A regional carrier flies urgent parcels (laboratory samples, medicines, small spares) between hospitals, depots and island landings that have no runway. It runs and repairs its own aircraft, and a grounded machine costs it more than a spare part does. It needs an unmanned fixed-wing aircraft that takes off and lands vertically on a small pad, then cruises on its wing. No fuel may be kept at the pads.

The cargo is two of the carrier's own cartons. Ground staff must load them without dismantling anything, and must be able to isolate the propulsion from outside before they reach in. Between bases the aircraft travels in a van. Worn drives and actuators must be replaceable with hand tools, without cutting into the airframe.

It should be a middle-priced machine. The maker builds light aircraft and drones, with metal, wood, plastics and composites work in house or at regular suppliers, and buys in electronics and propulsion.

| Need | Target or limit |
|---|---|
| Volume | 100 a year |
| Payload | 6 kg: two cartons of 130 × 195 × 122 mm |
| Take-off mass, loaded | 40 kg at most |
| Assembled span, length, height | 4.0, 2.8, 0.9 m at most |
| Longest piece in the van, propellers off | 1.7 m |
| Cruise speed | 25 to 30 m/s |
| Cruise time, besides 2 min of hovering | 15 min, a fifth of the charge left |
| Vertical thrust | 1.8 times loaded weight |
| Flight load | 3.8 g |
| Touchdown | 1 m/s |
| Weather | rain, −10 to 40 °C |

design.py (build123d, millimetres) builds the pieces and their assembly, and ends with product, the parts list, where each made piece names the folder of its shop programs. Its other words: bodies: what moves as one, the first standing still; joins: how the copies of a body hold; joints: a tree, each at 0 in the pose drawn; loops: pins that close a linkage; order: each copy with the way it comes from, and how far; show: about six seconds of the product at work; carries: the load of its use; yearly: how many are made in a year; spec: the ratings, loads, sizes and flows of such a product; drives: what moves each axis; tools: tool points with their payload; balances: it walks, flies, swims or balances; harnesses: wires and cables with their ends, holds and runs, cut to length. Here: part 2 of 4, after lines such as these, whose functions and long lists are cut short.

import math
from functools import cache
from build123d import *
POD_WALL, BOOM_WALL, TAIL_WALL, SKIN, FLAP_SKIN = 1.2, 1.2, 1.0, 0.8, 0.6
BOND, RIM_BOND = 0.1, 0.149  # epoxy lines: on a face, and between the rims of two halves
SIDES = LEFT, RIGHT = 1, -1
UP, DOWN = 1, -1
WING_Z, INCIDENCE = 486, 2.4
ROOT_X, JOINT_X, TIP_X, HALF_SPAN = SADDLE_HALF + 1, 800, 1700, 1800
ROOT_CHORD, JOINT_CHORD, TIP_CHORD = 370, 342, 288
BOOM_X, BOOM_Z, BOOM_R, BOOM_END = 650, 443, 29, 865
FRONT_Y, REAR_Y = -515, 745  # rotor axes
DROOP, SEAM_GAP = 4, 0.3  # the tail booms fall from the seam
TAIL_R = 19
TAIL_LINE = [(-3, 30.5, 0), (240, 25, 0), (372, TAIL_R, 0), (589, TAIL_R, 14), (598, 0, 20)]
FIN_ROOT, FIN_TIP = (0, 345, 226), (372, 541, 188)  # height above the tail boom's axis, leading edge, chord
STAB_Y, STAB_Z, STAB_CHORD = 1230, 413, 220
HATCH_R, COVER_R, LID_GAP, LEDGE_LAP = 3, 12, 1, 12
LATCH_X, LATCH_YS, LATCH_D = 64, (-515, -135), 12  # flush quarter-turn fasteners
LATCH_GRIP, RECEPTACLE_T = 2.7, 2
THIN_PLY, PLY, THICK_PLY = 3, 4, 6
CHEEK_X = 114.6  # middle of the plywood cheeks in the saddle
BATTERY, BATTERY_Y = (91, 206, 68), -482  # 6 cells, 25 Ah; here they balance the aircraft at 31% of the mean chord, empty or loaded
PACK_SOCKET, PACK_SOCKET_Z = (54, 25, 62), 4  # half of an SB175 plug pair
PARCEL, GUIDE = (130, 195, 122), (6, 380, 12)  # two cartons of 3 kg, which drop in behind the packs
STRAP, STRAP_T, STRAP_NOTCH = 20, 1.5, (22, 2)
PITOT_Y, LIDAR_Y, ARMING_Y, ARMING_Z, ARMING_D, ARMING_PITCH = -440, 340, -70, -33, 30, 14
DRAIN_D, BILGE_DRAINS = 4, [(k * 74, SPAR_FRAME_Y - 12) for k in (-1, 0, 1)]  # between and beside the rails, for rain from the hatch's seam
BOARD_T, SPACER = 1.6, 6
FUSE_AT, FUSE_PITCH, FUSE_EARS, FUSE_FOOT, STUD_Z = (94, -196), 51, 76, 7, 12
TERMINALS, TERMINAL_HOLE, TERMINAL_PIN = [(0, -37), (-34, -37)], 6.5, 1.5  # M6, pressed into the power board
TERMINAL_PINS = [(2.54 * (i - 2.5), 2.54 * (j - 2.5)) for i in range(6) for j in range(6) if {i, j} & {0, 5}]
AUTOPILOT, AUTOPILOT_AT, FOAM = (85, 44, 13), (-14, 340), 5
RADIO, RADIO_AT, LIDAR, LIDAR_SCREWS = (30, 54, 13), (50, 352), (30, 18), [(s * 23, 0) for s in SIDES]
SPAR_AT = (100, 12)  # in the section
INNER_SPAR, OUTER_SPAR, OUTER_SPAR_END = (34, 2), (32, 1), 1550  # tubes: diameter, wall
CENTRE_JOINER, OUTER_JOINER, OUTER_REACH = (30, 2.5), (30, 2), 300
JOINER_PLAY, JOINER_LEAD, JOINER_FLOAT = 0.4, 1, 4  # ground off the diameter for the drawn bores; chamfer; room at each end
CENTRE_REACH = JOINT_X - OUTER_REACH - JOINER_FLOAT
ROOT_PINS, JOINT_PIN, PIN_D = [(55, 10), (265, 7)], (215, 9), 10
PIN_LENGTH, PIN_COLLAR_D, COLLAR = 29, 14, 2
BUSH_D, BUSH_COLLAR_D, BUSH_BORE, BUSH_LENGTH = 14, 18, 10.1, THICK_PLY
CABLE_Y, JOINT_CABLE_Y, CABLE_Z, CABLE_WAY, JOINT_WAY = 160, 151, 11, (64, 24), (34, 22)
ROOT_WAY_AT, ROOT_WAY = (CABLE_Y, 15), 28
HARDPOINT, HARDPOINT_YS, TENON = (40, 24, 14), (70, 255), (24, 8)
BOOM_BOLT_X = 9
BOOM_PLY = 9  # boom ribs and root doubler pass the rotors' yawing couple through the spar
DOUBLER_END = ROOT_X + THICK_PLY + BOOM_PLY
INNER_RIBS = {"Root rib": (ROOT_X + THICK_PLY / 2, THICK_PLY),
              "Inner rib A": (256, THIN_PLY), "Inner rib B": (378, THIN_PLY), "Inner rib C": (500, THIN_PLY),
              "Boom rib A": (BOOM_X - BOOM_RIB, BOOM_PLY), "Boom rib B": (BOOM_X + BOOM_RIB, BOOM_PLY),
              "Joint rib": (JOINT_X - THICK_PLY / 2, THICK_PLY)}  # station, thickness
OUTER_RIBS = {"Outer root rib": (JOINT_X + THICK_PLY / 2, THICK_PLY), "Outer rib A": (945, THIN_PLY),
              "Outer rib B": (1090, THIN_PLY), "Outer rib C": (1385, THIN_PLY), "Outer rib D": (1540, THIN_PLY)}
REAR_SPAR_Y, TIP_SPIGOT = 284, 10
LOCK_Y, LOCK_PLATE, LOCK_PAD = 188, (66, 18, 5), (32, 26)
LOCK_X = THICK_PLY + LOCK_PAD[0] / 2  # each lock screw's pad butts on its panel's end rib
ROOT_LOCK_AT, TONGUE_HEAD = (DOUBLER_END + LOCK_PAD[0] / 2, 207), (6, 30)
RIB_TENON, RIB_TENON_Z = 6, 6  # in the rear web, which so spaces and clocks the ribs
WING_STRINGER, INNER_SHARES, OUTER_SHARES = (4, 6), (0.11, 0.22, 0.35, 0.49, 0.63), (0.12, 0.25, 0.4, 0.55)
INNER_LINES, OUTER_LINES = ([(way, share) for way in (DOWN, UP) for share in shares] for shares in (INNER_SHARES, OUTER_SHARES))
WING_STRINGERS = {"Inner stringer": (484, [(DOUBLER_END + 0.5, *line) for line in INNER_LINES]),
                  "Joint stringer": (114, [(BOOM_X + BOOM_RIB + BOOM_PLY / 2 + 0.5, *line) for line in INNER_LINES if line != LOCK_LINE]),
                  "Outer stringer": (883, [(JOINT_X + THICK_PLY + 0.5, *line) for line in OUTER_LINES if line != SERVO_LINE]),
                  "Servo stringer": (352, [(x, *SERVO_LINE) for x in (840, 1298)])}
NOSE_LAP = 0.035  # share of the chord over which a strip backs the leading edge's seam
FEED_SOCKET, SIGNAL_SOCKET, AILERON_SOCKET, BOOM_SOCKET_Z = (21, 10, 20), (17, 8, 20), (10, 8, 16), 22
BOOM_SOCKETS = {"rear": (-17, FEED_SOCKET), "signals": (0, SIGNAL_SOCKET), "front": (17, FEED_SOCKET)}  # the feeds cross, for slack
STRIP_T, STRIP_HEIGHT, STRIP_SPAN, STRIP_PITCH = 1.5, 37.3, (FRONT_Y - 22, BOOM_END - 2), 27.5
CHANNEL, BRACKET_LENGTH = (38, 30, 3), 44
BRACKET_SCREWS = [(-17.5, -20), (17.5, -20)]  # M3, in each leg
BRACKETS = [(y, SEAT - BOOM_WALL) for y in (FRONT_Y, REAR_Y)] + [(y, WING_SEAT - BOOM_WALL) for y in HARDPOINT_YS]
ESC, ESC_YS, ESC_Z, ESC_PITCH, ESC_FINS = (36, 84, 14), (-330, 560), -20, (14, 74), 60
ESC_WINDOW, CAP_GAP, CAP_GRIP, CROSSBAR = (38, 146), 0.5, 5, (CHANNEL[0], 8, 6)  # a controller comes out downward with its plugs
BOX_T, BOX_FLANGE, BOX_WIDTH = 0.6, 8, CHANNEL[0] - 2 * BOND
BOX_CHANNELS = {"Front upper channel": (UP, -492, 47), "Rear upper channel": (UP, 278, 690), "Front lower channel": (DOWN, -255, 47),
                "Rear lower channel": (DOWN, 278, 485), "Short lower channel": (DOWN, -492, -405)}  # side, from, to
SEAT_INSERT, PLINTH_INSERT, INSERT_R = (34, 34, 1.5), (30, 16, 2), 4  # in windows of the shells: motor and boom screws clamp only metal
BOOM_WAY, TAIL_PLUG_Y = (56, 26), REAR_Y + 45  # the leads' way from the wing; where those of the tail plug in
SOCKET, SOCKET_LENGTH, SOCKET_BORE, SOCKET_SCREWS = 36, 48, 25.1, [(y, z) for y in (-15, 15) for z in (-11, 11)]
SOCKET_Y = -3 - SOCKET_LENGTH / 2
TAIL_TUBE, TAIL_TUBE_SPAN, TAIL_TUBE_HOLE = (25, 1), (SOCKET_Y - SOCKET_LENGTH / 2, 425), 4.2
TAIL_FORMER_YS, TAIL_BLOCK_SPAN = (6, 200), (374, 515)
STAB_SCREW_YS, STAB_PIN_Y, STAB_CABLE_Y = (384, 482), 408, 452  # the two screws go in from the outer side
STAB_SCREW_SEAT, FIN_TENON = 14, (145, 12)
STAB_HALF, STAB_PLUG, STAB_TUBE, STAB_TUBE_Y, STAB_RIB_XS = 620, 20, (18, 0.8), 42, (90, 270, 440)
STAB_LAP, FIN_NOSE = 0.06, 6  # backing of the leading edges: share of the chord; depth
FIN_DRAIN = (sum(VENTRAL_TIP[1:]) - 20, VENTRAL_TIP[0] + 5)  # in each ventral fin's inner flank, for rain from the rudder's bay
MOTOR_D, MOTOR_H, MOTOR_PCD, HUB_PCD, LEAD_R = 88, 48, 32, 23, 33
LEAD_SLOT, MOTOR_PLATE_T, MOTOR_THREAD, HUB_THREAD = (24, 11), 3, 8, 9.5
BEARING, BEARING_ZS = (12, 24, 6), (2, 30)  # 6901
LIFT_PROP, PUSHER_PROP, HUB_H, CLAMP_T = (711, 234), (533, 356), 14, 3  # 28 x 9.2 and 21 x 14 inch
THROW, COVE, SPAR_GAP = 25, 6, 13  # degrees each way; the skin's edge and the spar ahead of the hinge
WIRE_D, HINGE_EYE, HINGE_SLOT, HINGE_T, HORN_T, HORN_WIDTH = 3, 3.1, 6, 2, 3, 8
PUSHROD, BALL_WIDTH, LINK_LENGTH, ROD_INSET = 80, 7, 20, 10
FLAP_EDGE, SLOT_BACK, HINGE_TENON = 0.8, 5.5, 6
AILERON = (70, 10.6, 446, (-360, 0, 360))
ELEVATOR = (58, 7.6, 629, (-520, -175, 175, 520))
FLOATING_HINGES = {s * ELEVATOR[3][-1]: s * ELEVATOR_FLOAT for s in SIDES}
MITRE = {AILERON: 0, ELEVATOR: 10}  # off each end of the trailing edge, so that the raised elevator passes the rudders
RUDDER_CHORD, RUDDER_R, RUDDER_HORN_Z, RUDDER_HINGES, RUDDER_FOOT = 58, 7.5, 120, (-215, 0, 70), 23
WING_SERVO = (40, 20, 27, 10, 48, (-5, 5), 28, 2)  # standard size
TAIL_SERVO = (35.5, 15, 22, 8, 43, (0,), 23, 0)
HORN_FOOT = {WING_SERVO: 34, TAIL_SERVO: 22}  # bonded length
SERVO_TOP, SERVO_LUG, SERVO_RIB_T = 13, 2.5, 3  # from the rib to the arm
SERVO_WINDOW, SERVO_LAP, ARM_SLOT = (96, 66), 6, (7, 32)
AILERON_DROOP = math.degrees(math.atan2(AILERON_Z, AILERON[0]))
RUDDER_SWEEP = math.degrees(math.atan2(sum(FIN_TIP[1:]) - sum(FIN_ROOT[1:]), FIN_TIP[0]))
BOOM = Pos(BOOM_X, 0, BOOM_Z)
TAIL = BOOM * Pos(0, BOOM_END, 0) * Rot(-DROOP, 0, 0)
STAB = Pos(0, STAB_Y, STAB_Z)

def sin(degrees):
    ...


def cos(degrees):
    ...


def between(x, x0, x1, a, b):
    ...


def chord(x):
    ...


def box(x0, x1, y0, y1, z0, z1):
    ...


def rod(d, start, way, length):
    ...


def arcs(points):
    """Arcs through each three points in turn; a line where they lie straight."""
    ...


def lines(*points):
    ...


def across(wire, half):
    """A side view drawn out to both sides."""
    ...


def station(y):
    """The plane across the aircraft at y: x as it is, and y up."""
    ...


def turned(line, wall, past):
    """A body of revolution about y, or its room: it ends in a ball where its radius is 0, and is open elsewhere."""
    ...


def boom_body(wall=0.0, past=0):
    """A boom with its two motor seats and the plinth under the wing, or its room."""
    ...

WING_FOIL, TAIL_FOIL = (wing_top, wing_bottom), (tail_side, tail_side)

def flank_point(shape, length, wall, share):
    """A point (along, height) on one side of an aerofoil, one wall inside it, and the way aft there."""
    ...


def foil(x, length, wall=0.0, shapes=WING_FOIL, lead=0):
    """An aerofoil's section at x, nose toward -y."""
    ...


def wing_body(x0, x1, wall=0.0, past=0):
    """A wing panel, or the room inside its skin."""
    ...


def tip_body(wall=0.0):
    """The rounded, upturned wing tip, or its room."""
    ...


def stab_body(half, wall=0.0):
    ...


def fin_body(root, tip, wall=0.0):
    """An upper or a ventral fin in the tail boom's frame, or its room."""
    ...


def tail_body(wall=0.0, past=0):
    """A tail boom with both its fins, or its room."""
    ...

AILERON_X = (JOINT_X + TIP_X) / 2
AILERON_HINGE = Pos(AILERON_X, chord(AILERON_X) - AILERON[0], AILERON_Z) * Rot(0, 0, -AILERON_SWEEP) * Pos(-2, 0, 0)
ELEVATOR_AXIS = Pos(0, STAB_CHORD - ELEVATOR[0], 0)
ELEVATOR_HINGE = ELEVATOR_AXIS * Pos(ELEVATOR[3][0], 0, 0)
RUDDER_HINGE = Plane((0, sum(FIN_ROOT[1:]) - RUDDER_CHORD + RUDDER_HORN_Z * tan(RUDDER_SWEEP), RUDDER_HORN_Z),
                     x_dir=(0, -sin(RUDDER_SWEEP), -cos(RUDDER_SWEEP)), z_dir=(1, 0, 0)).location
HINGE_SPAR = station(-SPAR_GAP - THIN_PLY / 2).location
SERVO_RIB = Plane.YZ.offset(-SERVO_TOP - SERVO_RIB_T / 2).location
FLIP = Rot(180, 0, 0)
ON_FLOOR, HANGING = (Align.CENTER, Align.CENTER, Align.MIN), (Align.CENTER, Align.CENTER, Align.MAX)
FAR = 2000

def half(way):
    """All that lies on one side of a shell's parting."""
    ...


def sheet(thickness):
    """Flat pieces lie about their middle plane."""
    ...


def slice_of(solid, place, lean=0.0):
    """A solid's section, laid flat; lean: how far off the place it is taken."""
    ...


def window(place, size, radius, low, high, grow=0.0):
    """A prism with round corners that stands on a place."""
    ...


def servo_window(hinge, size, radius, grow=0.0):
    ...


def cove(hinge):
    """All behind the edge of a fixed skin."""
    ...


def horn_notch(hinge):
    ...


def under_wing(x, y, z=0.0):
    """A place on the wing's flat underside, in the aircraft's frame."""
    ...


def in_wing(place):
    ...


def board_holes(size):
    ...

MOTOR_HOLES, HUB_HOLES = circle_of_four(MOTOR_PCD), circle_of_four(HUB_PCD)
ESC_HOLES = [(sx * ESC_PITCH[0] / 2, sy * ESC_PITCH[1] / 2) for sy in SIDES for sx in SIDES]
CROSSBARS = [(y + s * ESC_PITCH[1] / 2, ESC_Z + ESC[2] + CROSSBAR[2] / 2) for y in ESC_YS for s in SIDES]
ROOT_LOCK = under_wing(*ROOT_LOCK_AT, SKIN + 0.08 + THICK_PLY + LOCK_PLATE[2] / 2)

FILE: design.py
def make_board(size, terminals=()):
    with BuildPart() as board:
        with BuildSketch():
            Rectangle(*size)
            with Locations(board_holes(size)):
                Circle(1.6, mode=Mode.SUBTRACT)
            for at in terminals:
                with Locations(at):
                    Circle(TERMINAL_HOLE / 2, mode=Mode.SUBTRACT)
                    with Locations(TERMINAL_PINS):
                        Circle(TERMINAL_PIN / 2, mode=Mode.SUBTRACT)
        extrude(amount=BOARD_T)
    return board.part


# ================================================================ wing
def make_tube(size, length):
    with BuildPart() as tube:
        with BuildSketch():
            Circle(size[0] / 2)
            Circle(size[0] / 2 - size[1], mode=Mode.SUBTRACT)
        extrude(amount=length)
    return tube.part


def make_joiner(size, length):
    with BuildPart() as joiner:
        Cylinder((size[0] - JOINER_PLAY) / 2, length, align=ON_FLOOR)
        chamfer(joiner.edges().filter_by(GeomType.CIRCLE), JOINER_LEAD - JOINER_PLAY / 2)
        Hole(size[0] / 2 - size[1])
    return joiner.part


JOINERS = {"Centre joiner": (CENTRE_JOINER, 2 * CENTRE_REACH), "Outer joiner": (OUTER_JOINER, 2 * OUTER_REACH)}
TUBES = {"Wing sleeve": (INNER_SPAR, 2 * ROOT_X - 1), "Inner spar": (INNER_SPAR, JOINT_X - ROOT_X - 1),
         "Outer spar": (OUTER_SPAR, OUTER_SPAR_END - JOINT_X), "Stabiliser spar": (STAB_TUBE, 2 * STAB_HALF - 10)}


def make_root_bush():
    """Lines the cheek for an incidence pin."""
    with BuildPart() as bush:
        Cylinder(BUSH_D / 2, BUSH_LENGTH, align=ON_FLOOR)
        chamfer(bush.edges().sort_by(Axis.Z)[-1], 0.5)
        Cylinder(BUSH_COLLAR_D / 2, COLLAR, align=HANGING)
        Hole(BUSH_BORE / 2)
    return bush.part


def make_incidence_pin():
    with BuildPart() as pin:
        Cylinder(PIN_D / 2, PIN_LENGTH, align=ON_FLOOR)
        chamfer(pin.edges().sort_by(Axis.Z)[-1], 1)
        Cylinder(PIN_COLLAR_D / 2, COLLAR, align=HANGING)
    return pin.part


@cache
def wing_skin(x0, x1, way):
    glue_line = box(0, FAR, 0.9 * chord(x1), FAR, -0.3, 0.3)
    return ((wing_body(x0, x1, 0, -0.2) - wing_body(x0, x1, SKIN, 5)) & half(way)) - glue_line


def make_inner_skin(side, way):
    with BuildPart() as skin:
        add(wing_skin(ROOT_X, JOINT_X, way))
        if way == DOWN:
            with Locations([in_wing(under_wing(*p)) for p in (ROOT_LOCK_AT, (JOINT_X - LOCK_X, LOCK_Y))]):
                Cylinder(2.75, 10, mode=Mode.SUBTRACT)
            add([window(in_wing(p), PLINTH_INSERT, INSERT_R, -5, 5, 0.4) for p in HARDPOINTS], mode=Mode.SUBTRACT)
            add(boom_way(BOOM_X), mode=Mode.SUBTRACT)
        if side == RIGHT:
            mirror(about=Plane.YZ, mode=Mode.REPLACE)
    return skin.part


def boom_way(x):
    return window(Pos(x, CABLE_Y), BOOM_WAY[::-1], 8, -30, 40)


def make_outer_skin(side, way):
    with BuildPart() as skin:
        add(wing_skin(JOINT_X, TIP_X, way))
        add(cove(AILERON_HINGE), mode=Mode.SUBTRACT)
        if way == DOWN:
            with Locations(in_wing(under_wing(JOINT_X + LOCK_X, LOCK_Y))):
                Cylinder(2.75, 10, mode=Mode.SUBTRACT)
            add([servo_window(AILERON_HINGE, SERVO_WINDOW, 8), horn_notch(AILERON_HINGE)], mode=Mode.SUBTRACT)
        if side == RIGHT:
            mirror(about=Plane.YZ, mode=Mode.REPLACE)
    return skin.part


def nose_section(x, length, shapes, lap, outer, inner):
    """A band round an aerofoil's nose, between two depths under its surface."""
    bows = []
    for depth in (outer, inner):
        upper, lower = ([(x, p.X, way * p.Y) for p, _ in (flank_point(shape, length, depth, lap * (k / 8) ** 2) for k in range(9))]
                        for way, shape in zip((UP, DOWN), shapes))
        bows.append(lower[:0:-1] + upper)
    return Wire(arcs(bows[0]) + lines(bows[0][-1], bows[1][-1]) + arcs(bows[1][::-1]) + lines(bows[1][0], bows[0][0]))


# Station and chord of both ends, aerofoil, lap
NOSE_STRIPS = {"inner": ([(x, chord(x)) for x in (ROOT_X + 0.5, JOINT_X - 0.5)], WING_FOIL, NOSE_LAP),
               "outer": ([(x, chord(x)) for x in (JOINT_X + 0.5, TIP_X - TIP_SPIGOT - 0.5)], WING_FOIL, NOSE_LAP),
               "stabiliser": ([(s * (STAB_PLUG + 0.5 - STAB_HALF), STAB_CHORD) for s in SIDES], TAIL_FOIL, STAB_LAP)}


def make_nose_strip(panel, side=LEFT):
    """Laps both skins behind their seam at the leading edge."""
    ends, shapes, lap = NOSE_STRIPS[panel]
    with BuildPart() as strip:
        loft([Face(nose_section(x, length, shapes, lap, SKIN + BOND, 2 * SKIN + BOND)) for x, length in ends], ruled=True)
        if side == RIGHT:
            mirror(about=Plane.YZ, mode=Mode.REPLACE)
    return strip.part


def rib_blank(length, end, shapes=WING_FOIL, lap=NOSE_LAP):
    """A rib's outline inside the skins and the nose strip."""
    with BuildSketch() as blank:
        add(Plane.YZ.to_local_coords(Face(foil(0, length, SKIN + BOND, shapes))))
        add(Plane.YZ.to_local_coords(Face(nose_section(0, length, shapes, 1.05 * lap, 0, 2 * (SKIN + BOND)))), mode=Mode.SUBTRACT)
        Rectangle(2 * end, 100, mode=Mode.INTERSECT)
    return blank.sketch


def stringer_place(x, way, share):
    """The middle of a stringer's section: x along it, z toward its skin."""
    (a, aft), (b, _) = (flank_point(WING_FOIL[way == DOWN], chord(at), SKIN + BOND + WING_STRINGER[1] / 2, share) for at in (x, x + 1))
    along = Vector(1, b.X - a.X, way * (b.Y - a.Y))
    return Plane((x, a.X, way * a.Y), x_dir=along, z_dir=along.cross(Vector(0, aft.X, way * aft.Y)) * way).location


def stringer_notch(x, way, share):
    half_width = WING_STRINGER[0] / 2 + 2 * BOND
    return stringer_place(x, way, share) * box(-40, 40, -half_width, half_width, -WING_STRINGER[1] / 2 - BOND, WING_STRINGER[1])


def make_wing_stringer(name):
    with BuildPart() as stringer:
        with BuildSketch(Plane.YZ):
            Rectangle(*WING_STRINGER)
        extrude(amount=WING_STRINGERS[name][0])
    return stringer.part


def root_holes():
    with BuildSketch() as holes:
        for at, d in [(SPAR_AT, INNER_SPAR[0] + 2 * BOND), (ROOT_WAY_AT, ROOT_WAY), *((p, PIN_D + 2 * BOND) for p in ROOT_PINS)]:
            with Locations(at):
                Circle(d / 2)
        with Locations(tuple(in_wing(ROOT_LOCK).position)[1:]):
            SlotCenterToCenter(LOCK_PLATE[1] - 3, LOCK_PLATE[2] + 2, rotation=INCIDENCE)
    return holes.sketch


def between_stringers(x, k):
    """The place along the chord midway behind the kth stringer."""
    shares = INNER_SHARES if x < JOINT_X else OUTER_SHARES
    return chord(x) * (shares[k] + shares[k + 1]) / 2


def make_rib(name):
    x, thickness = {**INNER_RIBS, **OUTER_RIBS}[name]
    length, at_end = chord(x + thickness / 2), thickness == THICK_PLY
    if name in OUTER_RIBS:
        end = length - AILERON[0] - SPAR_GAP - (0 if at_end else THIN_PLY + BOND)
    else:
        end = length - 8 if at_end else REAR_SPAR_Y - PLY / 2
    with BuildPart() as rib:
        with BuildSketch(sheet(thickness)):
            add(rib_blank(length, end))
            if not at_end:
                with Locations((end, RIB_TENON_Z)):
                    Rectangle(2 * THIN_PLY, RIB_TENON)
            with Locations(SPAR_AT):
                Circle((INNER_SPAR if name in INNER_RIBS else OUTER_SPAR)[0] / 2 + BOND, mode=Mode.SUBTRACT)
            if name == "Root rib":
                add(root_holes(), mode=Mode.SUBTRACT)
            elif at_end:
                with Locations((JOINT_CABLE_Y, CABLE_Z)):
                    if name == "Joint rib":
                        Rectangle(*(size + 2 * BOND for size in AILERON_SOCKET[:2]), mode=Mode.SUBTRACT)
                    else:
                        SlotOverall(*JOINT_WAY, mode=Mode.SUBTRACT)
                with Locations(JOINT_PIN):
                    Circle(PIN_D / 2 + BOND, mode=Mode.SUBTRACT)
                with Locations(tuple(in_wing(LOCK).position)[1:]):
                    Rectangle(LOCK_PLATE[1] + 1, LOCK_PLATE[2] + 1, rotation=INCIDENCE, mode=Mode.SUBTRACT)
                with Locations((50, 8)):
                    SlotOverall(46, 22, mode=Mode.SUBTRACT)
            elif name.startswith("Boom"):
                with Locations((CABLE_Y, CABLE_Z + 3)):
                    SlotOverall(*CABLE_WAY, mode=Mode.SUBTRACT)
                with Locations([tuple(in_wing(p * Pos(0, 0, HARDPOINT[2] - TENON[1] / 2)).position)[1:] for p in HARDPOINTS]):
                    Rectangle(TENON[0] + 2 * BOND, TENON[1] + 2 * BOND, rotation=INCIDENCE, mode=Mode.SUBTRACT)
            else:
                with Locations((between_stringers(x, 0), 10)):
                    Circle(10, mode=Mode.SUBTRACT)
                with Locations((between_stringers(x, 2), CABLE_Z + 2)):
                    Circle(12, mode=Mode.SUBTRACT)
                for line in INNER_LINES if name in INNER_RIBS else OUTER_LINES:
                    add(slice_of(stringer_notch(x, *line), Plane.YZ.offset(x).location), mode=Mode.SUBTRACT)
        extrude(amount=thickness)
    return rib.part


def make_root_doubler():
    with BuildPart() as doubler:
        with BuildSketch(sheet(BOOM_PLY)):
            add(rib_blank(chord(DOUBLER_END), REAR_SPAR_Y - PLY / 2))
            add(root_holes(), mode=Mode.SUBTRACT)
        extrude(amount=BOOM_PLY)
    return doubler.part


# The webs that close the wing's box: place, thickness, stations of the ends, ribs
WEBS = {"Rear spar": (station(REAR_SPAR_Y).location, PLY, (ROOT_X + THICK_PLY, JOINT_X - THICK_PLY), INNER_RIBS),
        "Aileron hinge spar": (AILERON_HINGE * HINGE_SPAR, THIN_PLY, (JOINT_X + THICK_PLY + 0.2, TIP_X - TIP_SPIGOT - 0.3), OUTER_RIBS)}


def web_corners(name):
    """The lower and the upper corners of a web's rear face, and how much higher its front face stands."""
    place, thickness, ends, _ = WEBS[name]
    rear, front = (slice_of(wing_body(*ends, SKIN + BOND / 2), place, way * thickness / 2).vertices().sort_by(Axis.X) for way in (-1, 1))
    low, high, ahead = ([Vector(pick(pair, key=lambda v: v.Y)) for pair in (face[:2], face[-2:])] for face, pick in ((rear, min), (rear, max), (front, max)))
    return low, high, min(a.Y - b.Y for a, b in zip(ahead, high))


def make_wing_web(name, side):
    """Its upper edge is bevelled to lie on the top skin; the ribs' tenons sit in its mortises."""
    (place, thickness, _, rib_table), (low, high, rise) = WEBS[name], web_corners(name)
    with BuildPart() as web:
        with BuildSketch(sheet(thickness)):
            Polygon(*low, *high[::-1], align=None)
        with BuildSketch(sheet(-thickness)):
            Polygon(*low, *(p + Vector(0, rise) for p in high[::-1]), align=None)
        loft(ruled=True)
        with BuildSketch(sheet(thickness)):
            for x, rib in rib_table.values():
                if rib != THICK_PLY:
                    with Locations(Plane(place).to_local_coords(Plane(place).intersect(Axis((x, 0, RIB_TENON_Z), (0, 1, 0))))):
                        Rectangle(rib + 4 * BOND, RIB_TENON + 2 * BOND)
            if rib_table is OUTER_RIBS:
                with Locations([(x, 0) for x in HINGE_STATIONS["Aileron"]]):
                    Rectangle(HINGE_T + 2 * BOND, HINGE_TENON + 2 * BOND)
        extrude(amount=thickness, mode=Mode.SUBTRACT)
        if side == RIGHT:
            mirror(about=Plane.YZ, mode=Mode.REPLACE)
    return web.part


HARDPOINTS = [under_wing(BOOM_X, y, SKIN + 0.04) for y in HARDPOINT_YS]
LOCK = under_wing(JOINT_X, LOCK_Y, SKIN + 0.08 + THICK_PLY + LOCK_PLATE[2] / 2)


def make_hardpoint():
    """Its tenons sit in the two boom ribs."""
    with BuildPart() as block:
        Box(*HARDPOINT, align=ON_FLOOR)
        with Locations((0, 0, HARDPOINT[2])):
            Box(HARDPOINT[0] + 2 * BOOM_PLY, *TENON, align=HANGING)
        with GridLocations(2 * BOOM_BOLT_X, 0, 2, 1):
            Hole(2.5)  # M5
    return block.part


def make_lock_plate():
    """Ties an outer wing to the inner one."""
    with BuildPart() as plate:
        with BuildSketch(sheet(LOCK_PLATE[2])):
            SlotOverall(*LOCK_PLATE[:2])
            with GridLocations(2 * LOCK_X, 0, 2, 1):
                Circle(2.5, mode=Mode.SUBTRACT)  # M5
        extrude(amount=LOCK_PLATE[2])
    return plate.part


def make_root_tongue():
    """Its head bears on the cheek; a screw through the wing's underside keeps the wing on it."""
    reach = ROOT_LOCK_AT[0] - CHEEK_X + THICK_PLY / 2
    with BuildPart() as tongue:
        with BuildSketch(sheet(LOCK_PLATE[2])):
            Circle(LOCK_PLATE[1] / 2)
            Rectangle(reach, LOCK_PLATE[1], align=(Align.MAX, Align.CENTER))
            with Locations((-reach, 0)):
                RectangleRounded(*TONGUE_HEAD, 2, align=(Align.MAX, Align.CENTER))
            Circle(2.5, mode=Mode.SUBTRACT)  # M5
        extrude(amount=LOCK_PLATE[2])
    return tongue.part


def make_socket_plate():
    """Holds the wing's three sockets over the boom."""
    with BuildPart() as plate:
        with BuildSketch(sheet(PLY)):
            Rectangle(HARDPOINT[0] - 2 * BOND, BOOM_WAY[0] + 2 * LEDGE_LAP)
            for y, size in BOOM_SOCKETS.values():
                with Locations((0, y)):
                    Rectangle(size[0] + 2 * BOND, size[1] + 2 * BOND, mode=Mode.SUBTRACT)
        extrude(amount=PLY)
    return plate.part


def make_lock_pad():
    with BuildPart() as pad:
        with BuildSketch(sheet(THICK_PLY)):
            RectangleRounded(*LOCK_PAD, 3)
            Circle(3, mode=Mode.SUBTRACT)
        extrude(amount=THICK_PLY)
    return pad.part


@cache
def left_tip():
    with BuildPart() as tip:
        add(tip_body())
        with BuildSketch(Plane.YZ.offset(TIP_X)):  # the spigot that is bonded between the skins
            add(Plane.YZ.to_local_coords(Face(foil(0, TIP_CHORD, SKIN + BOND))))
            Rectangle(2 * (TIP_CHORD - AILERON[0] - SPAR_GAP), 100, mode=Mode.INTERSECT)
        extrude(amount=-TIP_SPIGOT)
        add(tip_body(TAIL_WALL), mode=Mode.SUBTRACT)
        with BuildSketch(Plane.YZ.offset(TIP_X + 4)):
            with Locations((76, 9)):
                SlotOverall(76, 26)
            with Locations((150, 10)):
                SlotOverall(60, 19)
        extrude(amount=-TIP_SPIGOT - 4, mode=Mode.SUBTRACT)
    return tip.part


def make_wing_tip(side):
    with BuildPart() as tip:
        add(left_tip())
        if side == RIGHT:
            mirror(about=Plane.YZ, mode=Mode.REPLACE)
    return tip.part


# ================================================================ booms
@cache
def boom_shell():
    return boom_body() - boom_body(BOOM_WALL, 5)


TAIL_LOCK = BOOM.inverse() * TAIL * Pos(0, SOCKET_Y, -SOCKET / 2) * FLIP
STRIP_HOLES = [*((y + dy, z + dz) for y, z in BRACKETS for dy, dz in BRACKET_SCREWS),
               *(tuple((BOOM.inverse() * TAIL * Pos(0, SOCKET_Y + y, z)).position)[1:] for y, z in SOCKET_SCREWS), *CROSSBARS]


def boom_windows(way):
    """Above, for the leads and the inserts; below, for the controllers, for drawing out the tail's plugs, and for the key."""
    if way == UP:
        return [boom_way(0), *(window(Pos(0, y - LEAD_R), LEAD_SLOT, 5, 0, 40) for y in (FRONT_Y, REAR_Y)),
                *(window(Pos(0, y), size, INSERT_R, 0, 40, 0.2) for size, ys in ((SEAT_INSERT, (FRONT_Y, REAR_Y)), (PLINTH_INSERT, HARDPOINT_YS)) for y in ys)]
    return [*(window(Pos(0, y), ESC_WINDOW, 3, -40, 0) for y in ESC_YS), window(Pos(0, TAIL_PLUG_Y), (30, 38), 10, -40, 0),
            *(window(Pos(0, y), (30, 11), 5, -40, 0) for y in HARDPOINT_YS),
            *(rod(8, (x, middle + y, -40), (0, 0, 1), 40) for middle in (FRONT_Y, REAR_Y) for x, y in MOTOR_HOLES),
            rod(10, (0, TAIL_LOCK.position.Y - 1, -40), (0, 0, 1), 40)]


def make_boom_top():
    with BuildPart() as shell:
        add(boom_shell() & half(UP))
        add(boom_windows(UP), mode=Mode.SUBTRACT)
    return shell.part


def make_boom_bottom():
    with BuildPart() as shell:
        add(boom_shell() & half(DOWN))
        add(boom_windows(DOWN), mode=Mode.SUBTRACT)
    return shell.part


def make_boom_strip():
    with BuildPart() as strip:
        with BuildSketch(sheet(STRIP_T)):
            with Locations((sum(STRIP_SPAN) / 2, 0)):
                RectangleRounded(STRIP_SPAN[1] - STRIP_SPAN[0], STRIP_HEIGHT, 4)
            with Locations(STRIP_HOLES):
                Circle(1.7, mode=Mode.SUBTRACT)
            with Locations([(y, 0) for y in (k * STRIP_PITCH - 10 for k in range(-17, 27))
                            if all(abs(y - h) > 17 for h, _ in STRIP_HOLES) and not HARDPOINT_YS[0] < y < HARDPOINT_YS[1]]):
                Circle(9, mode=Mode.SUBTRACT)
        extrude(amount=STRIP_T)
    return strip.part


def make_box_channel(name):
    _, front, back = BOX_CHANNELS[name]
    with BuildPart() as channel:
        with BuildSketch(Plane.XZ):
            with Locations((0, BOX_FLANGE)):
                RectangleRounded(BOX_WIDTH, 2 * BOX_FLANGE, 2 * BOX_T)
                RectangleRounded(BOX_WIDTH - 2 * BOX_T, 2 * (BOX_FLANGE - BOX_T), BOX_T, mode=Mode.SUBTRACT)
                Rectangle(BOX_WIDTH, BOX_FLANGE, align=(Align.CENTER, Align.MIN), mode=Mode.SUBTRACT)
        extrude(amount=front - back)
    return channel.part


def make_shell_insert(size, holes, d):
    with BuildPart() as insert:
        with BuildSketch(sheet(size[2])):
            RectangleRounded(*size[:2], INSERT_R)
            with Locations(holes):
                Circle(d / 2, mode=Mode.SUBTRACT)
        extrude(amount=size[2])
    return insert.part


def make_seat_insert():
    """Stands a little above the seat, and leads the motor's heat past the shell into the boom's metal."""
    return make_shell_insert(SEAT_INSERT, MOTOR_HOLES, 4.5)


def make_plinth_insert():
    """Passes through the boom's shell and the wing's skin, and bears on a hardpoint."""
    return make_shell_insert(PLINTH_INSERT, [(s * BOOM_BOLT_X, 0) for s in SIDES], 5.5)


def make_bracket(holes, d):
    """A length of channel between the strips, its web under the shell."""
    width, height, wall = CHANNEL
    with BuildPart() as bracket:
        Box(width, BRACKET_LENGTH, height, align=HANGING)
        with Locations((0, 0, -wall)):
            Box(width - 2 * wall, BRACKET_LENGTH, height, align=HANGING, mode=Mode.SUBTRACT)
        with Locations(holes):
            Hole(d / 2)
        with Locations(Plane.YZ), Locations(BRACKET_SCREWS):
            Hole(1.5)  # M3
    return bracket.part


def make_motor_bracket():
    return make_bracket(MOTOR_HOLES, 4.5)


def make_wing_bracket():
    return make_bracket([(s * BOOM_BOLT_X, 0) for s in SIDES], 5.5)


def make_crossbar():
    """Spans the strips; a controller hangs under two of them."""
    with BuildPart() as bar:
        Box(*CROSSBAR)
        with GridLocations(ESC_PITCH[0], 0, 2, 1):
            Hole(1.5)  # M3
        with Locations([Plane.YZ.offset(s * CROSSBAR[0] / 2) for s in SIDES]):
            Hole(1.5, 5)  # M3
            Hole(1.25, 6.5)
    return bar.part


def make_controller_cap():
    """Closes the boom over a controller's plugs, and shares its screws."""
    with BuildPart() as cap:
        with BuildSketch(station(ESC_FINS / 2 + 1)):
            Circle(BOOM_R)
        extrude(amount=-ESC_WINDOW[1] / 2)
        add(window(Pos(), ESC_WINDOW, 3, -40, ESC_Z, -CAP_GAP), mode=Mode.INTERSECT)
        with BuildSketch(station(ESC[1] / 2)):
            Circle(BOOM_R - BOOM_WALL)
        extrude(amount=-ESC_WINDOW[1] / 2, mode=Mode.SUBTRACT)
        with Locations(ESC_HOLES[:2]):
            Hole(1.7)
            with Locations((0, 0, ESC_Z - CAP_GRIP)):
                Cylinder(3.2, 10, align=HANGING, mode=Mode.SUBTRACT)
    return cap.part


def make_tail_socket():
    with BuildPart() as socket:
        Box(CHANNEL[0], SOCKET_LENGTH, SOCKET)
        with Locations(Plane.XZ):
            Hole(SOCKET_BORE / 2)
        chamfer(socket.edges().filter_by(GeomType.CIRCLE).sort_by(Axis.Y)[-1], 1)
        Cylinder(2, SOCKET, align=ON_FLOOR, mode=Mode.SUBTRACT)  # M4, for the cross screw
        Cylinder(2.25, SOCKET, align=HANGING, mode=Mode.SUBTRACT)
        with Locations([Plane.YZ.offset(s * CHANNEL[0] / 2) for s in SIDES]), Locations(SOCKET_SCREWS):
            Hole(1.5, 5)  # M3
            Hole(1.25, 6.5)
    return socket.part

def make_motor_plate():  # spreads the motor's heat
    with BuildPart() as plate:
        with BuildSketch(sheet(MOTOR_PLATE_T)):
            with Locations((0, -9)):
                SlotOverall(70, 46, rotation=90)
            Circle(7, mode=Mode.SUBTRACT)
            with Locations(MOTOR_HOLES):
                Circle(2.25, mode=Mode.SUBTRACT)
            with Locations((0, -LEAD_R)):
                SlotOverall(*LEAD_SLOT, mode=Mode.SUBTRACT)
        extrude(amount=MOTOR_PLATE_T)
    return plate.part


def make_propeller_clamp():
    with BuildPart() as clamp:
        with BuildSketch(sheet(CLAMP_T)):
            Circle(17.5)
            with Locations(HUB_HOLES):
                Circle(2.25, mode=Mode.SUBTRACT)
        extrude(amount=CLAMP_T)
    return clamp.part


# ================================================================ tail
def rudder_bay():
    """What is cut from the fin for its rudder."""
    bay = (cove(RUDDER_HINGE) & box(-60, 60, 0, FAR, TAIL_R + 0.5, FIN_TIP[0] + 20)).solid()
    return bay.fillet(2, bay.edges().filter_by(Axis.X))


@cache
def tail_half():
    """The half of a tail boom with its fins that lies toward -x."""
    behind_seam = Rot(DROOP, 0, 0) * box(-RIM_BOND / 2, -FAR, SEAM_GAP, FAR, -FAR, FAR)
    return ((tail_body() - tail_body(TAIL_WALL, 5)) & behind_seam) - rudder_bay()


TAIL_HOLES = {True: [*((y, 4.5) for y in STAB_SCREW_YS), (STAB_PIN_Y, 8.5), (STAB_CABLE_Y, 12)],
              False: [(y, 8) for y in STAB_SCREW_YS]}  # of the inner and the outer half


def make_tail_shell(side, inner):
    with BuildPart() as shell:
        add(tail_half())
        for y, d in TAIL_HOLES[inner]:
            with Locations(Plane.YZ), Locations((y, 0)):
                Hole(d / 2, 40)
        if inner:
            add([servo_window(RUDDER_HINGE, SERVO_WINDOW, 8), horn_notch(RUDDER_HINGE)], mode=Mode.SUBTRACT)
            with Locations(Plane.YZ), Locations(FIN_DRAIN):
                Hole(DRAIN_D / 2)
        if (side == RIGHT) == inner:
            mirror(about=Plane.YZ, mode=Mode.REPLACE)
    return shell.part


def make_fin_nose(root, tip):
    """Fills a fin's leading edge behind the seam of its halves."""
    way = math.copysign(1, tip[0])
    heights = (way * (TAIL_R + 8), tip[0] - way * 8)
    ahead = Wire.make_polygon([(0, between(h, 0, tip[0], root[1], tip[1]) + dy, h)
                               for dy, order in ((-5, 1), (TAIL_WALL + FIN_NOSE, -1)) for h in heights[::order]])
    with BuildPart() as nose:
        add(fin_body(root, tip, TAIL_WALL + BOND / 2))
        add(across(ahead, 20), mode=Mode.INTERSECT)
    return nose.part


def make_tail_former(y):
    (y0, r0, _), (y1, r1, _) = TAIL_LINE[:2]
    with BuildPart() as former:
        with BuildSketch(sheet(PLY)):
            Circle(between(y + PLY / 2, y0, y1, r0, r1) - TAIL_WALL - BOND)
            Circle(TAIL_TUBE[0] / 2 + BOND, mode=Mode.SUBTRACT)
        extrude(amount=PLY)
    return former.part


def make_tail_tube():
    with BuildPart() as tube:
        with BuildSketch(station(TAIL_TUBE_SPAN[1])):
            Circle(TAIL_TUBE[0] / 2)
            Circle(TAIL_TUBE[0] / 2 - TAIL_TUBE[1], mode=Mode.SUBTRACT)
        extrude(amount=TAIL_TUBE_SPAN[1] - TAIL_TUBE_SPAN[0])
        with Locations(Pos(0, SOCKET_Y), Pos(0, STAB_SCREW_YS[0]) * Rot(0, 90, 0)):
            Hole(TAIL_TUBE_HOLE / 2)
    return tube.part


def make_tail_block():
    """Joins the tail tube, the fin's spar and the stabiliser's screws."""
    front, back = TAIL_BLOCK_SPAN
    with BuildPart() as block:
        with BuildSketch(station(back)):
            Circle(TAIL_R - TAIL_WALL - BOND)
        extrude(amount=back - front)
        with BuildSketch(station(STAB_CABLE_Y + 18)):
            Circle(TAIL_TUBE[0] / 2 + BOND)
        extrude(amount=back - front, mode=Mode.SUBTRACT)
        chamfer(block.edges().filter_by(GeomType.CIRCLE).group_by(Axis.Y)[0].sort_by(SortBy.RADIUS)[0], 1)
        for y, d in [*((y, 4.5) for y in STAB_SCREW_YS), (STAB_PIN_Y, 8.2), (STAB_CABLE_Y, 16)]:
            with Locations(Plane.YZ), Locations((y, 0)):
                Hole(d / 2)
        with Locations([Plane.YZ.offset(s * (STAB_SCREW_SEAT + 5)) for s in SIDES]), Locations([(y, 0) for y in STAB_SCREW_YS]):
            Hole(4, 5)
        with Locations((0, STAB_CABLE_Y - 6, TAIL_R)):
            Hole(7, TAIL_R)  # the rudder servo's lead
        add(RUDDER_HINGE * box(0, FIN_TENON[0] + 0.5, -SPAR_GAP + BOND, -SPAR_GAP - THIN_PLY - BOND,
                               -FIN_TENON[1] / 2 - BOND, FIN_TENON[1] / 2 + BOND), mode=Mode.SUBTRACT)
    return block.part


def elevator_hinges():
    """The frames of the elevator's two linkages, for what is cut out round them."""
    return [ELEVATOR_HINGE, ELEVATOR_AXIS * Pos(ELEVATOR[3][-1] - HORN_T, 0, 0)]


def make_stab_skin(way):
    with BuildPart() as skin:
        add((stab_body(STAB_HALF - 0.2) - stab_body(STAB_HALF + 5, SKIN)) & half(way))
        add(cove(ELEVATOR_AXIS), mode=Mode.SUBTRACT)
        if way == DOWN:
            for hinge in elevator_hinges():
                add([servo_window(hinge, SERVO_WINDOW, 8), horn_notch(hinge)], mode=Mode.SUBTRACT)
    return skin.part


def make_stab_rib():
    end = STAB_CHORD - ELEVATOR[0] - SPAR_GAP - THIN_PLY
    with BuildPart() as rib:
        with BuildSketch(sheet(THIN_PLY)):
            add(rib_blank(STAB_CHORD, end, TAIL_FOIL, STAB_LAP))
            with Locations((end, 0)):
                Rectangle(2 * THIN_PLY, RIB_TENON)
            with Locations((STAB_TUBE_Y, 0)):
                Circle(STAB_TUBE[0] / 2 + BOND, mode=Mode.SUBTRACT)
            with Locations((92, 0)):
                SlotOverall(66, 12, mode=Mode.SUBTRACT)
        extrude(amount=THIN_PLY)
    return rib.part


def make_stab_end(side):
    """Plugs into the stabiliser and beds on the tail boom."""
    boom = STAB.inverse() * TAIL
    with BuildPart() as end:
        add(stab_body(BOOM_X - TAIL_R + 4.5) & box(STAB_HALF, FAR, -10, FAR, -50, 50))
        add(stab_body(STAB_HALF, SKIN + BOND) & box(STAB_HALF - STAB_PLUG, FAR, -10, FAR, -50, 50))
        add(Pos(0, COVE - SPAR_GAP, 0) * cove(ELEVATOR_AXIS), mode=Mode.SUBTRACT)
        add(boom * turned(TAIL_LINE, -0.2, 0), mode=Mode.SUBTRACT)
        add(stab_body(STAB_HALF - 2, 3) & box(0, FAR, STAB_TUBE_Y + STAB_TUBE[0] / 2 + 4, 140, -50, 50), mode=Mode.SUBTRACT)
        add(rod(STAB_TUBE[0] + 2 * BOND, (STAB_HALF - 4, STAB_TUBE_Y, 0), (-1, 0, 0), 30), mode=Mode.SUBTRACT)
        for y, d, depth in [*((y, 5, 10) for y in STAB_SCREW_YS), (STAB_PIN_Y, 8.1, 10), (STAB_CABLE_Y, 12, 20)]:
            add(boom * rod(d, (0, y, 0), (-1, 0, 0), TAIL_R + depth), mode=Mode.SUBTRACT)
        if side == RIGHT:
            mirror(about=Plane.YZ, mode=Mode.REPLACE)
    return end.part


# ================================================================ control surfaces
def flap_lean(length, radius):
    return math.degrees(math.asin((radius - FLAP_EDGE) / length))


def flap_section(length, radius, wall=0.0):
    """A round nose on the hinge and straight flanks to the trailing edge, laid flat."""
    lean = flap_lean(length, radius)
    r, back = radius - wall, length - wall
    edge = (r - back * sin(lean)) / cos(lean)
    nose = [(r * sin(lean), r * cos(lean)), (-r, 0), (r * sin(lean), -r * cos(lean))]
    return Face(Wire(arcs(nose) + lines(nose[-1], (back, -edge), (back, edge), nose[0])))


def flap_body(flap, wall=0.0, past=0):
    length, radius, reach, _ = flap
    return Solid.extrude(Plane.YZ.offset(-reach - past) * flap_section(length, radius, wall), (2 * (reach + past), 0, 0))


def hinge_slot(x):
    """Middle and width of the slot at a hinge station; a floating one is widened away from its horn."""
    outward = FLOATING_HINGES.get(x, 0)
    return x + outward, HINGE_SLOT + 2 * abs(outward)


def hinge_slots(stations):
    return [box(x - width / 2, x + width / 2, -20, SLOT_BACK, -20, 20) for x, width in map(hinge_slot, stations)]


def make_flap_skin(flap):
    """One sheet, wrapped round the nose of an aileron or the elevator and bonded at the trailing edge."""
    length, radius, reach, hinges = flap
    with BuildPart() as skin:
        add(flap_body(flap) - flap_body(flap, FLAP_SKIN, 5))
        add([*hinge_slots(hinges), box(-FAR, FAR, 0, FAR, -RIM_BOND / 2, RIM_BOND / 2)], mode=Mode.SUBTRACT)
        if MITRE[flap]:
            with BuildSketch():
                Polygon((reach, SLOT_BACK), (reach, length), (reach - MITRE[flap], length), align=None)
                mirror(about=Plane.YZ)
            extrude(amount=radius, both=True, mode=Mode.SUBTRACT)
    return skin.part


def make_flap_rib(flap):
    with BuildPart() as rib:
        with BuildSketch(sheet(THIN_PLY)):
            add(flap_section(*flap[:2], FLAP_SKIN + BOND))
            Rectangle(2 * (flap[0] - 10), 40, mode=Mode.INTERSECT)
            Circle(WIRE_D / 2 + BOND, mode=Mode.SUBTRACT)
        extrude(amount=THIN_PLY)
    return rib.part


def flap_rib_stations(flap):
    return [*(x + s * (width + THIN_PLY) / 2 for x, width in map(hinge_slot, flap[3]) for s in SIDES),
            *(s * (flap[2] - MITRE[flap] - THIN_PLY / 2) for s in SIDES)]


def along_rudder(height):
    return (RUDDER_HORN_Z - height) / cos(RUDDER_SWEEP)


def make_rudder():
    """Hollow between solid hinge blocks."""
    length, ends = RUDDER_CHORD * cos(RUDDER_SWEEP), (along_rudder(FIN_TIP[0]) - 40, along_rudder(RUDDER_FOOT) + 40)

    def bay(wall):
        blade = Solid.extrude(Plane.YZ.offset(ends[0]) * flap_section(length - 8 * wall, RUDDER_R - wall), (ends[1] - ends[0], 0, 0))
        return blade & (RUDDER_HINGE.inverse() * box(-20, 20, 0, FAR, RUDDER_FOOT + 2 * wall, FIN_TIP[0] - 2 * wall))
    cuts = [bay(SKIN).cut(*(box(x - 6, x + 6, -20, 26, -20, 20) for x in RUDDER_HINGES)), *hinge_slots(RUDDER_HINGES),
            box(ends[0], along_rudder(FIN_TIP[0] - 10), -20, -2, -20, 20),  # clears the fin's cap
            box(-BOND, HORN_T, 0, HORN_FOOT[TAIL_SERVO] + BOND, -HORN_WIDTH / 2 - BOND, HORN_WIDTH / 2 + BOND)]
    with BuildPart() as rudder:
        with Locations(RUDDER_HINGE):
            add(bay(0))
            add(cuts, mode=Mode.SUBTRACT)
            with Locations(Plane.YZ):
                Hole(WIRE_D / 2 + BOND)
            with Locations(Plane.YZ.offset(along_rudder(RUDDER_FOOT))), Locations((10, 0), (19, 0)):
                Hole(2.75, 18)  # lets the powder out
    return rudder.part


WIRES = {"Aileron wire": 2 * AILERON[2], "Elevator wire": 2 * ELEVATOR[2],
         "Rudder wire": round(along_rudder(RUDDER_FOOT) - along_rudder(FIN_TIP[0]) - 2)}


def make_hinge_wire(length):
    """A dab of glue at one end keeps it in; drawn out, it frees its surface."""
    with BuildPart() as wire:
        Cylinder(WIRE_D / 2, length)
    return wire.part


def make_hinge_bracket():
    with BuildPart() as bracket:
        with BuildSketch(sheet(HINGE_T)):
            Circle(4)
            Polygon((-SPAR_GAP, 6), (-SPAR_GAP, -6), (0, -4), (0, 4), align=None)
            with Locations((-SPAR_GAP, 0)):
                Rectangle(2 * PLY + 6, HINGE_TENON)
            Circle(HINGE_EYE / 2, mode=Mode.SUBTRACT)
        extrude(amount=HINGE_T)
    return bracket.part


def make_horn(servo):
    """As long as the servo's arm, so that the surface turns as the servo does."""
    with BuildPart() as horn:
        with BuildSketch(sheet(HORN_T)):
            with Locations((0, -servo[6] / 2)):
                SlotCenterToCenter(servo[6], HORN_WIDTH, rotation=90)
            Rectangle(HORN_FOOT[servo], HORN_WIDTH, rotation=-AILERON_DROOP * (servo == WING_SERVO), align=(Align.MIN, Align.CENTER))
            Circle(WIRE_D / 2 + BOND, mode=Mode.SUBTRACT)
            with Locations((0, -servo[6])):
                Circle(1.5, mode=Mode.SUBTRACT)  # M3
        extrude(amount=HORN_T)
    return horn.part


def fixed_part(name):
    """The room ahead of a control surface, its hinge frame and its servo."""
    if name == "Aileron":
        return wing_body(JOINT_X + THICK_PLY + 0.3, TIP_X - TIP_SPIGOT - 0.3, SKIN + BOND), AILERON_HINGE, WING_SERVO
    if name == "Elevator":
        return stab_body(STAB_HALF - STAB_PLUG, SKIN + BOND), ELEVATOR_HINGE, TAIL_SERVO
    return fin_body(FIN_ROOT, FIN_TIP, TAIL_WALL + BOND) & box(-20, 20, 0, FAR, TAIL_R, FIN_TIP[0] - 8), RUDDER_HINGE, TAIL_SERVO


# Each bracket stands beside the middle of its slot, which leaves room for a horn
HINGE_STATIONS = {"Aileron": [x - HORN_T / 2 for x in AILERON[3]], "Rudder": [x - HORN_T / 2 for x in RUDDER_HINGES],
                  "Elevator": [hinge_slot(x)[0] + math.copysign(HORN_T / 2, x) - ELEVATOR[3][0] for x in ELEVATOR[3]]}


def make_hinge_spar(name):
    room, hinge, _ = fixed_part(name)
    with BuildPart() as spar:
        with BuildSketch(sheet(THIN_PLY)):
            add(slice_of(room, hinge * HINGE_SPAR, -THIN_PLY / 2))
            if name == "Rudder":
                Rectangle(*FIN_TENON, align=(Align.MIN, Align.CENTER))
            else:
                with Locations([(s * x - ELEVATOR[3][0], 0) for x in STAB_RIB_XS for s in SIDES]):
                    Rectangle(THIN_PLY + 2 * BOND, RIB_TENON + 2 * BOND, mode=Mode.SUBTRACT)
            with Locations([(x, 0) for x in HINGE_STATIONS[name]]):
                Rectangle(HINGE_T + 2 * BOND, HINGE_TENON + 2 * BOND, mode=Mode.SUBTRACT)
        extrude(amount=THIN_PLY)
    return spar.part


def servo_holes(servo):
    length, _, _, nose, pitch, rows, *_ = servo
    return [(length / 2 - nose + s * pitch / 2, y) for s in SIDES for y in rows]


def make_servo_rib(name):
    room, hinge, servo = fixed_part(name)
    length, width, _, nose, *_, height = servo
    with BuildPart() as rib:
        with BuildSketch(sheet(SERVO_RIB_T)):
            add(slice_of(room, hinge * SERVO_RIB))
            with Locations((-SPAR_GAP - THIN_PLY, 0)):
                Rectangle(PUSHROD + 8, 100, align=(Align.MAX, Align.CENTER), mode=Mode.INTERSECT)
            with Locations((-PUSHROD, height)):
                with Locations((length / 2 - nose, 0)):
                    Rectangle(length + 0.5, width + 0.5, mode=Mode.SUBTRACT)
                with Locations(servo_holes(servo)):
                    Circle(1.5, mode=Mode.SUBTRACT)  # M3
            if name == "Aileron":
                add(slice_of(stringer_notch(AILERON_X, UP, OUTER_SHARES[-1]), hinge * SERVO_RIB), mode=Mode.SUBTRACT)
        extrude(amount=SERVO_RIB_T)
    return rib.part


def make_wing_servo_cover():  # taped over the window through which a ball-end key changes the servo
    with BuildPart() as cover:
        with BuildSketch(sheet(SKIN)):
            RectangleRounded(*(size + 2 * SERVO_LAP for size in SERVO_WINDOW), 14)
            SlotOverall(*ARM_SLOT[::-1], rotation=90, mode=Mode.SUBTRACT)
        extrude(amount=SKIN)
    return cover.part


def make_tail_servo_cover():
    hinge = ELEVATOR_AXIS * Pos(-HORN_T / 2, 0, 0)
    with BuildPart() as cover:
        add(stab_body(STAB_HALF, -BOND - SKIN) & servo_window(hinge, SERVO_WINDOW, 8, SERVO_LAP))
        add([stab_body(STAB_HALF, -BOND), servo_window(hinge, ARM_SLOT, 3)], mode=Mode.SUBTRACT)
    return cover.part


def make_fin_servo_cover(side):
    with BuildPart() as cover:
        add(fin_body(FIN_ROOT, FIN_TIP, -BOND - SKIN) & servo_window(RUDDER_HINGE, SERVO_WINDOW, 8, SERVO_LAP))
        add([fin_body(FIN_ROOT, FIN_TIP, -BOND), servo_window(RUDDER_HINGE, ARM_SLOT, 3)], mode=Mode.SUBTRACT)
        if side == RIGHT:
            mirror(about=Plane.YZ, mode=Mode.REPLACE)
    return cover.part


# ================================================================ bought units
def make_motor_stator():
    with BuildPart() as stator:
        Cylinder(25, 9, align=ON_FLOOR)
        Cylinder(15, BEARING_ZS[1] + BEARING[2], align=ON_FLOOR)
        with Locations((0, -LEAD_R + 3, 1)):
            Box(18, 18, 8, align=ON_FLOOR)  # the leads' outlet
        with BuildSketch(Plane.XY.offset(15)):
            Circle(24)
            with PolarLocations(30, 24):
                Rectangle(15, 3)
            with PolarLocations(37.6, 24):
                Rectangle(1.8, 7.5)
        extrude(amount=18)
        Hole(9)
        with Locations((0, 0, 0), (0, 0, BEARING_ZS[1])):
            Cylinder(BEARING[1] / 2, BEARING_ZS[0] + BEARING[2], align=ON_FLOOR, mode=Mode.SUBTRACT)
        with Locations(MOTOR_HOLES):
            Hole(2, MOTOR_THREAD)  # M4
    return stator.part


def make_motor_winding():
    with BuildPart() as winding:
        with BuildSketch(Plane.XY.offset(12)), PolarLocations(30.6, 24):
            Rectangle(11.6, 6.2)
        extrude(amount=24)
        with BuildSketch(Plane.XY.offset(11)):
            RegularPolygon(28, 24)
            RegularPolygon(25.5, 24, mode=Mode.SUBTRACT)
        extrude(amount=2)
        with BuildSketch(Plane.XY.offset(15)), PolarLocations(30, 24):
            Rectangle(15, 3)
        extrude(amount=18, mode=Mode.SUBTRACT)
    return winding.part


def make_motor_rotor():
    with BuildPart() as rotor:
        with BuildSketch(Plane.XY.offset(12)):
            Circle(MOTOR_D / 2)
            Circle(MOTOR_D / 2 - 2, mode=Mode.SUBTRACT)
        extrude(amount=30)
        with BuildSketch(Plane.XY.offset(15)), PolarLocations(MOTOR_D / 2 - 3.2, 28):  # magnets
            Rectangle(3.2, 7)
        extrude(amount=18)
        with BuildSketch(Plane.XY.offset(42)):
            Circle(MOTOR_D / 2)
            Circle(MOTOR_D / 2 - 5, mode=Mode.SUBTRACT)
            with PolarLocations(21, 8):
                Rectangle(40, 7)
        extrude(amount=3)
        with Locations((0, 0, MOTOR_H)):
            Cylinder(17, 11, align=HANGING)
            Cylinder(BEARING[0] / 2, MOTOR_H - 1, align=HANGING)
            Cylinder(5, 8, align=ON_FLOOR)  # centres the propeller
            with Locations(HUB_HOLES):
                Hole(2, HUB_THREAD)  # M4
        chamfer(rotor.edges().sort_by(Axis.Z)[-1], 0.5)
        with Locations((0, 0, BEARING_ZS[0] - 0.05)):
            Cylinder(7.5, 1, align=HANGING)  # retaining clip
        with Locations((0, 0, BEARING_ZS[1] + BEARING[2] + 0.05)):
            Cylinder(7.5, 2, align=ON_FLOOR)
    return rotor.part


def make_ring(bore, outside, height):
    """A bearing, a washer or a spacer."""
    with BuildPart() as ring:
        Cylinder(outside / 2, height, align=ON_FLOOR)
        Hole(bore / 2)
    return ring.part


def make_insert(d, length):
    with BuildPart() as insert:
        Cylinder(d / 2 + 0.5, length, align=HANGING)
        Hole(d / 2)
    return insert.part


BLADE = [(0.045, 0.07, 10), (0.14, 0.1, 8), (0.32, 0.17, 7), (0.56, 0.15, 5), (0.8, 0.11, 3.2), (1, 0.04, 1.4)]  # radius, chord, thickness


def make_propeller(size, hand):
    """hand 1 pulls along +z when it turns anticlockwise."""
    radius, pitch = size[0] / 2, size[1]
    sections = []
    for share, width, thickness in BLADE:
        twist = min(math.degrees(math.atan2(pitch, 2 * math.pi * share * radius)), 170 * (share - BLADE[0][0]))
        edge = width * radius / 2
        lens = Wire(arcs([(-edge, 0, 0), (0, 0, 0.6 * thickness), (edge, 0, 0), (0, 0, -0.4 * thickness), (-edge, 0, 0)]))
        sections.append(Pos(0, share * radius, HUB_H / 2) * Rot(0, hand * twist, 0) * lens)
    with BuildPart() as propeller:
        Cylinder(21, HUB_H, align=ON_FLOOR)
        with PolarLocations(0, 2):
            add(Solid.make_loft(sections))
        Hole(5.03)
        with Locations(HUB_HOLES):
            Hole(2.15)
    return propeller.part


def make_speed_controller():
    with BuildPart() as esc:
        Box(*ESC, align=ON_FLOOR)
        for x in (-15, -10, -5, 0, 5, 10, 15):
            with Locations((x, 0, 0)):
                Box(1.6, ESC_FINS, math.sqrt(BOOM_R ** 2 - x ** 2) + ESC_Z, align=HANGING)
        with Locations(ESC_HOLES):
            Hole(1.7)
    return esc.part


def make_servo_case(servo):
    length, width, depth, nose, pitch, *_ = servo
    with BuildPart() as case:
        with Locations((length / 2 - nose, 0, -depth)):
            Box(length, width, depth + SERVO_TOP - 3, align=ON_FLOOR)
        chamfer(case.edges().filter_by(Axis.Z), 1)
        with Locations((length / 2 - nose, 0, 0)):
            Box(pitch + 7, width - 2, SERVO_LUG, align=ON_FLOOR)
        Cylinder(6, SERVO_TOP - 1, align=ON_FLOOR)
        with Locations(servo_holes(servo)):
            Hole(1.6)
        with Locations((0, 0, 2)):
            Cylinder(3.03, SERVO_TOP, align=ON_FLOOR, mode=Mode.SUBTRACT)
            Cylinder(5.1, 3.1, align=ON_FLOOR, mode=Mode.SUBTRACT)
    return case.part


def make_servo_arm(servo):
    """The output gear, its shaft and the arm."""
    with BuildPart() as arm:
        with Locations((0, 0, 2.05)):
            Cylinder(5, 3, align=ON_FLOOR)
            Cylinder(3, SERVO_TOP, align=ON_FLOOR)
        with BuildSketch(Plane.XY.offset(SERVO_TOP)):
            Circle(5.5)
            with Locations((0, -servo[6] / 2)):
                SlotCenterToCenter(servo[6], HORN_WIDTH, rotation=90)
            with Locations((0, -servo[6])):
                Circle(1.5, mode=Mode.SUBTRACT)  # M3
        extrude(amount=HORN_T)
    return arm.part


def make_link_ball():
    with BuildPart() as ball:
        Sphere(3.5)
        Cylinder(2.5, BALL_WIDTH)
        Hole(1.55)
    return ball.part


def make_link_eye():
    with BuildPart() as eye:
        Cylinder(5.5, 3.6)
        with BuildSketch(Plane.YZ.offset(4.5)):
            Circle(2.75)
        extrude(amount=LINK_LENGTH - 4.5)
        Sphere(3.53, mode=Mode.SUBTRACT)
        with Locations(Plane.YZ.offset(LINK_LENGTH)):
            Hole(1.5, 12)  # M3
    return eye.part


def make_block(size, edge):
    """A battery, a parcel or a small case."""
    with BuildPart() as block:
        Box(*size, align=ON_FLOOR)
        chamfer(block.edges().filter_by(Axis.Z), edge)
    return block.part


def make_battery():
    with BuildPart() as pack:
        add(make_block(BATTERY, 4))
        with Locations((0, (BATTERY[1] + PACK_SOCKET[1]) / 2, PACK_SOCKET_Z)):
            Box(*PACK_SOCKET, align=ON_FLOOR)
    return pack.part


def make_cargo_strap():
    """Fast under the floor's rear edge; it runs forward over both parcels, and is cinched through a slot under the hatch."""
    upright = (Align.CENTER, Align.MIN)
    with BuildPart() as strap:
        with BuildSketch(Plane.YZ):
            with Locations((0, -PLY - STRAP_T)):
                Rectangle(2 * (PARCEL[1] + STRAP_T), PARCEL[2] + PLY + 2 * STRAP_T, align=upright)
                Rectangle(2 * (PARCEL[1] - 40), STRAP_T, align=upright, mode=Mode.SUBTRACT)
            with Locations((0, -PLY)):
                Rectangle(2 * PARCEL[1], PARCEL[2] + PLY, align=upright, mode=Mode.SUBTRACT)
        extrude(amount=STRAP / 2, both=True)
    return strap.part


def make_strap(width, height):
    """A loop round its load and the floor, through notches in the rails."""
    with BuildPart() as strap:
        with BuildSketch(Plane.XZ):
            with Locations((0, -PLY - STRAP_T)):
                Rectangle(width + 2 * STRAP_T, height + PLY + 2 * STRAP_T, align=(Align.CENTER, Align.MIN))
            with Locations((0, -PLY)):
                Rectangle(width, height + PLY, align=(Align.CENTER, Align.MIN), mode=Mode.SUBTRACT)
        extrude(amount=STRAP / 2, both=True)
    return strap.part


def make_damping_pad():
    with BuildPart() as pad:
        with BuildSketch(sheet(FOAM)):
            RectangleRounded(*AUTOPILOT[:2], 5)
            SlotOverall(56, 18, mode=Mode.SUBTRACT)
        extrude(amount=FOAM)
    return pad.part


def make_gnss():
    with BuildPart() as puck:
        Cylinder(25, 16, align=ON_FLOOR)
        chamfer(puck.edges().sort_by(Axis.Z)[-1], 4)
        with Locations((0, -22, 0)):
            Box(18, 8, 11, align=ON_FLOOR)
    return puck.part


def make_radio():
    with BuildPart() as radio:
        Box(*RADIO, align=ON_FLOOR)
        with BuildSketch(station(RADIO[1] / 2)), Locations((0, RADIO[2] / 2)):
            Circle(4)
        extrude(amount=-32)  # stub aerial
    return radio.part


def make_fuse_holder():
    with BuildPart() as holder:
        Box(FUSE_EARS + 10, 22, FUSE_FOOT, align=ON_FLOOR)
        Box(FUSE_PITCH + 18, 22, STUD_Z, align=ON_FLOOR)
        Box(26, 18, STUD_Z + 8, align=ON_FLOOR)
        with GridLocations(FUSE_PITCH, 0, 2, 1):
            Cylinder(3, STUD_Z + 10, align=ON_FLOOR)
        with GridLocations(FUSE_EARS, 0, 2, 1):
            Hole(1.7)
    return holder.part


def make_pitot():
    with BuildPart() as pitot:
        Cylinder(14, 1.5, align=HANGING)
        Cylinder(8, 16, align=ON_FLOOR)  # the pressure sensor
        with BuildSketch():
            SlotOverall(14, 7, rotation=90)
        extrude(amount=-25)
        with BuildSketch(Plane.XZ), Locations((0, -21)):
            Circle(2.5)
            Circle(1, mode=Mode.SUBTRACT)
        extrude(amount=70)
    return pitot.part


def make_rangefinder():
    with BuildPart() as lidar:
        Cylinder(LIDAR[0] / 2, LIDAR[1], align=ON_FLOOR)
        with BuildSketch():  # the flange lies outside the belly
            SlotOverall(58, 36)
        extrude(amount=-2)
        with Locations(LIDAR_SCREWS):
            Hole(1.7)
    return lidar.part


def make_arming_socket():
    with BuildPart() as socket:
        Cylinder(ARMING_D / 2, 22, align=HANGING)
        with Locations((0, 0, -POD_WALL)):
            Cylinder(ARMING_D / 2 + 5, 2, align=HANGING)
        with GridLocations(0, ARMING_PITCH, 1, 2):
            Hole(5, 14)
    return socket.part


def make_arming_plug():
    with BuildPart() as plug:
        Cylinder(ARMING_D / 2 - 1, 8, align=ON_FLOOR)
        Box(6, 24, 20, align=ON_FLOOR)
        with GridLocations(0, ARMING_PITCH, 1, 2):
            Cylinder(5, 13, align=HANGING)
    return plug.part


def make_latch_cup():
    with BuildPart() as cup:
        Cylinder(LATCH_D / 2, LATCH_GRIP - 0.05, align=HANGING)
        Cylinder(LATCH_D / 2 + 1.5, 0.4, align=ON_FLOOR)
        CounterBoreHole(2.53, 4.55, 0.85)
    return cup.part


def make_latch_stud():
    with BuildPart() as stud:
        with Locations((0, 0, 0.4)):
            Cylinder(4.5, 1.2, align=HANGING)
            Cylinder(2.5, 8.5, align=HANGING)
            Box(1.2, 7, 1.6, mode=Mode.SUBTRACT)  # coin slot
        with Locations(Pos(0, 0, -LATCH_GRIP - RECEPTACLE_T - 1.02) * Rot(90, 0, 0)):
            Cylinder(1, 10)
    return stud.part
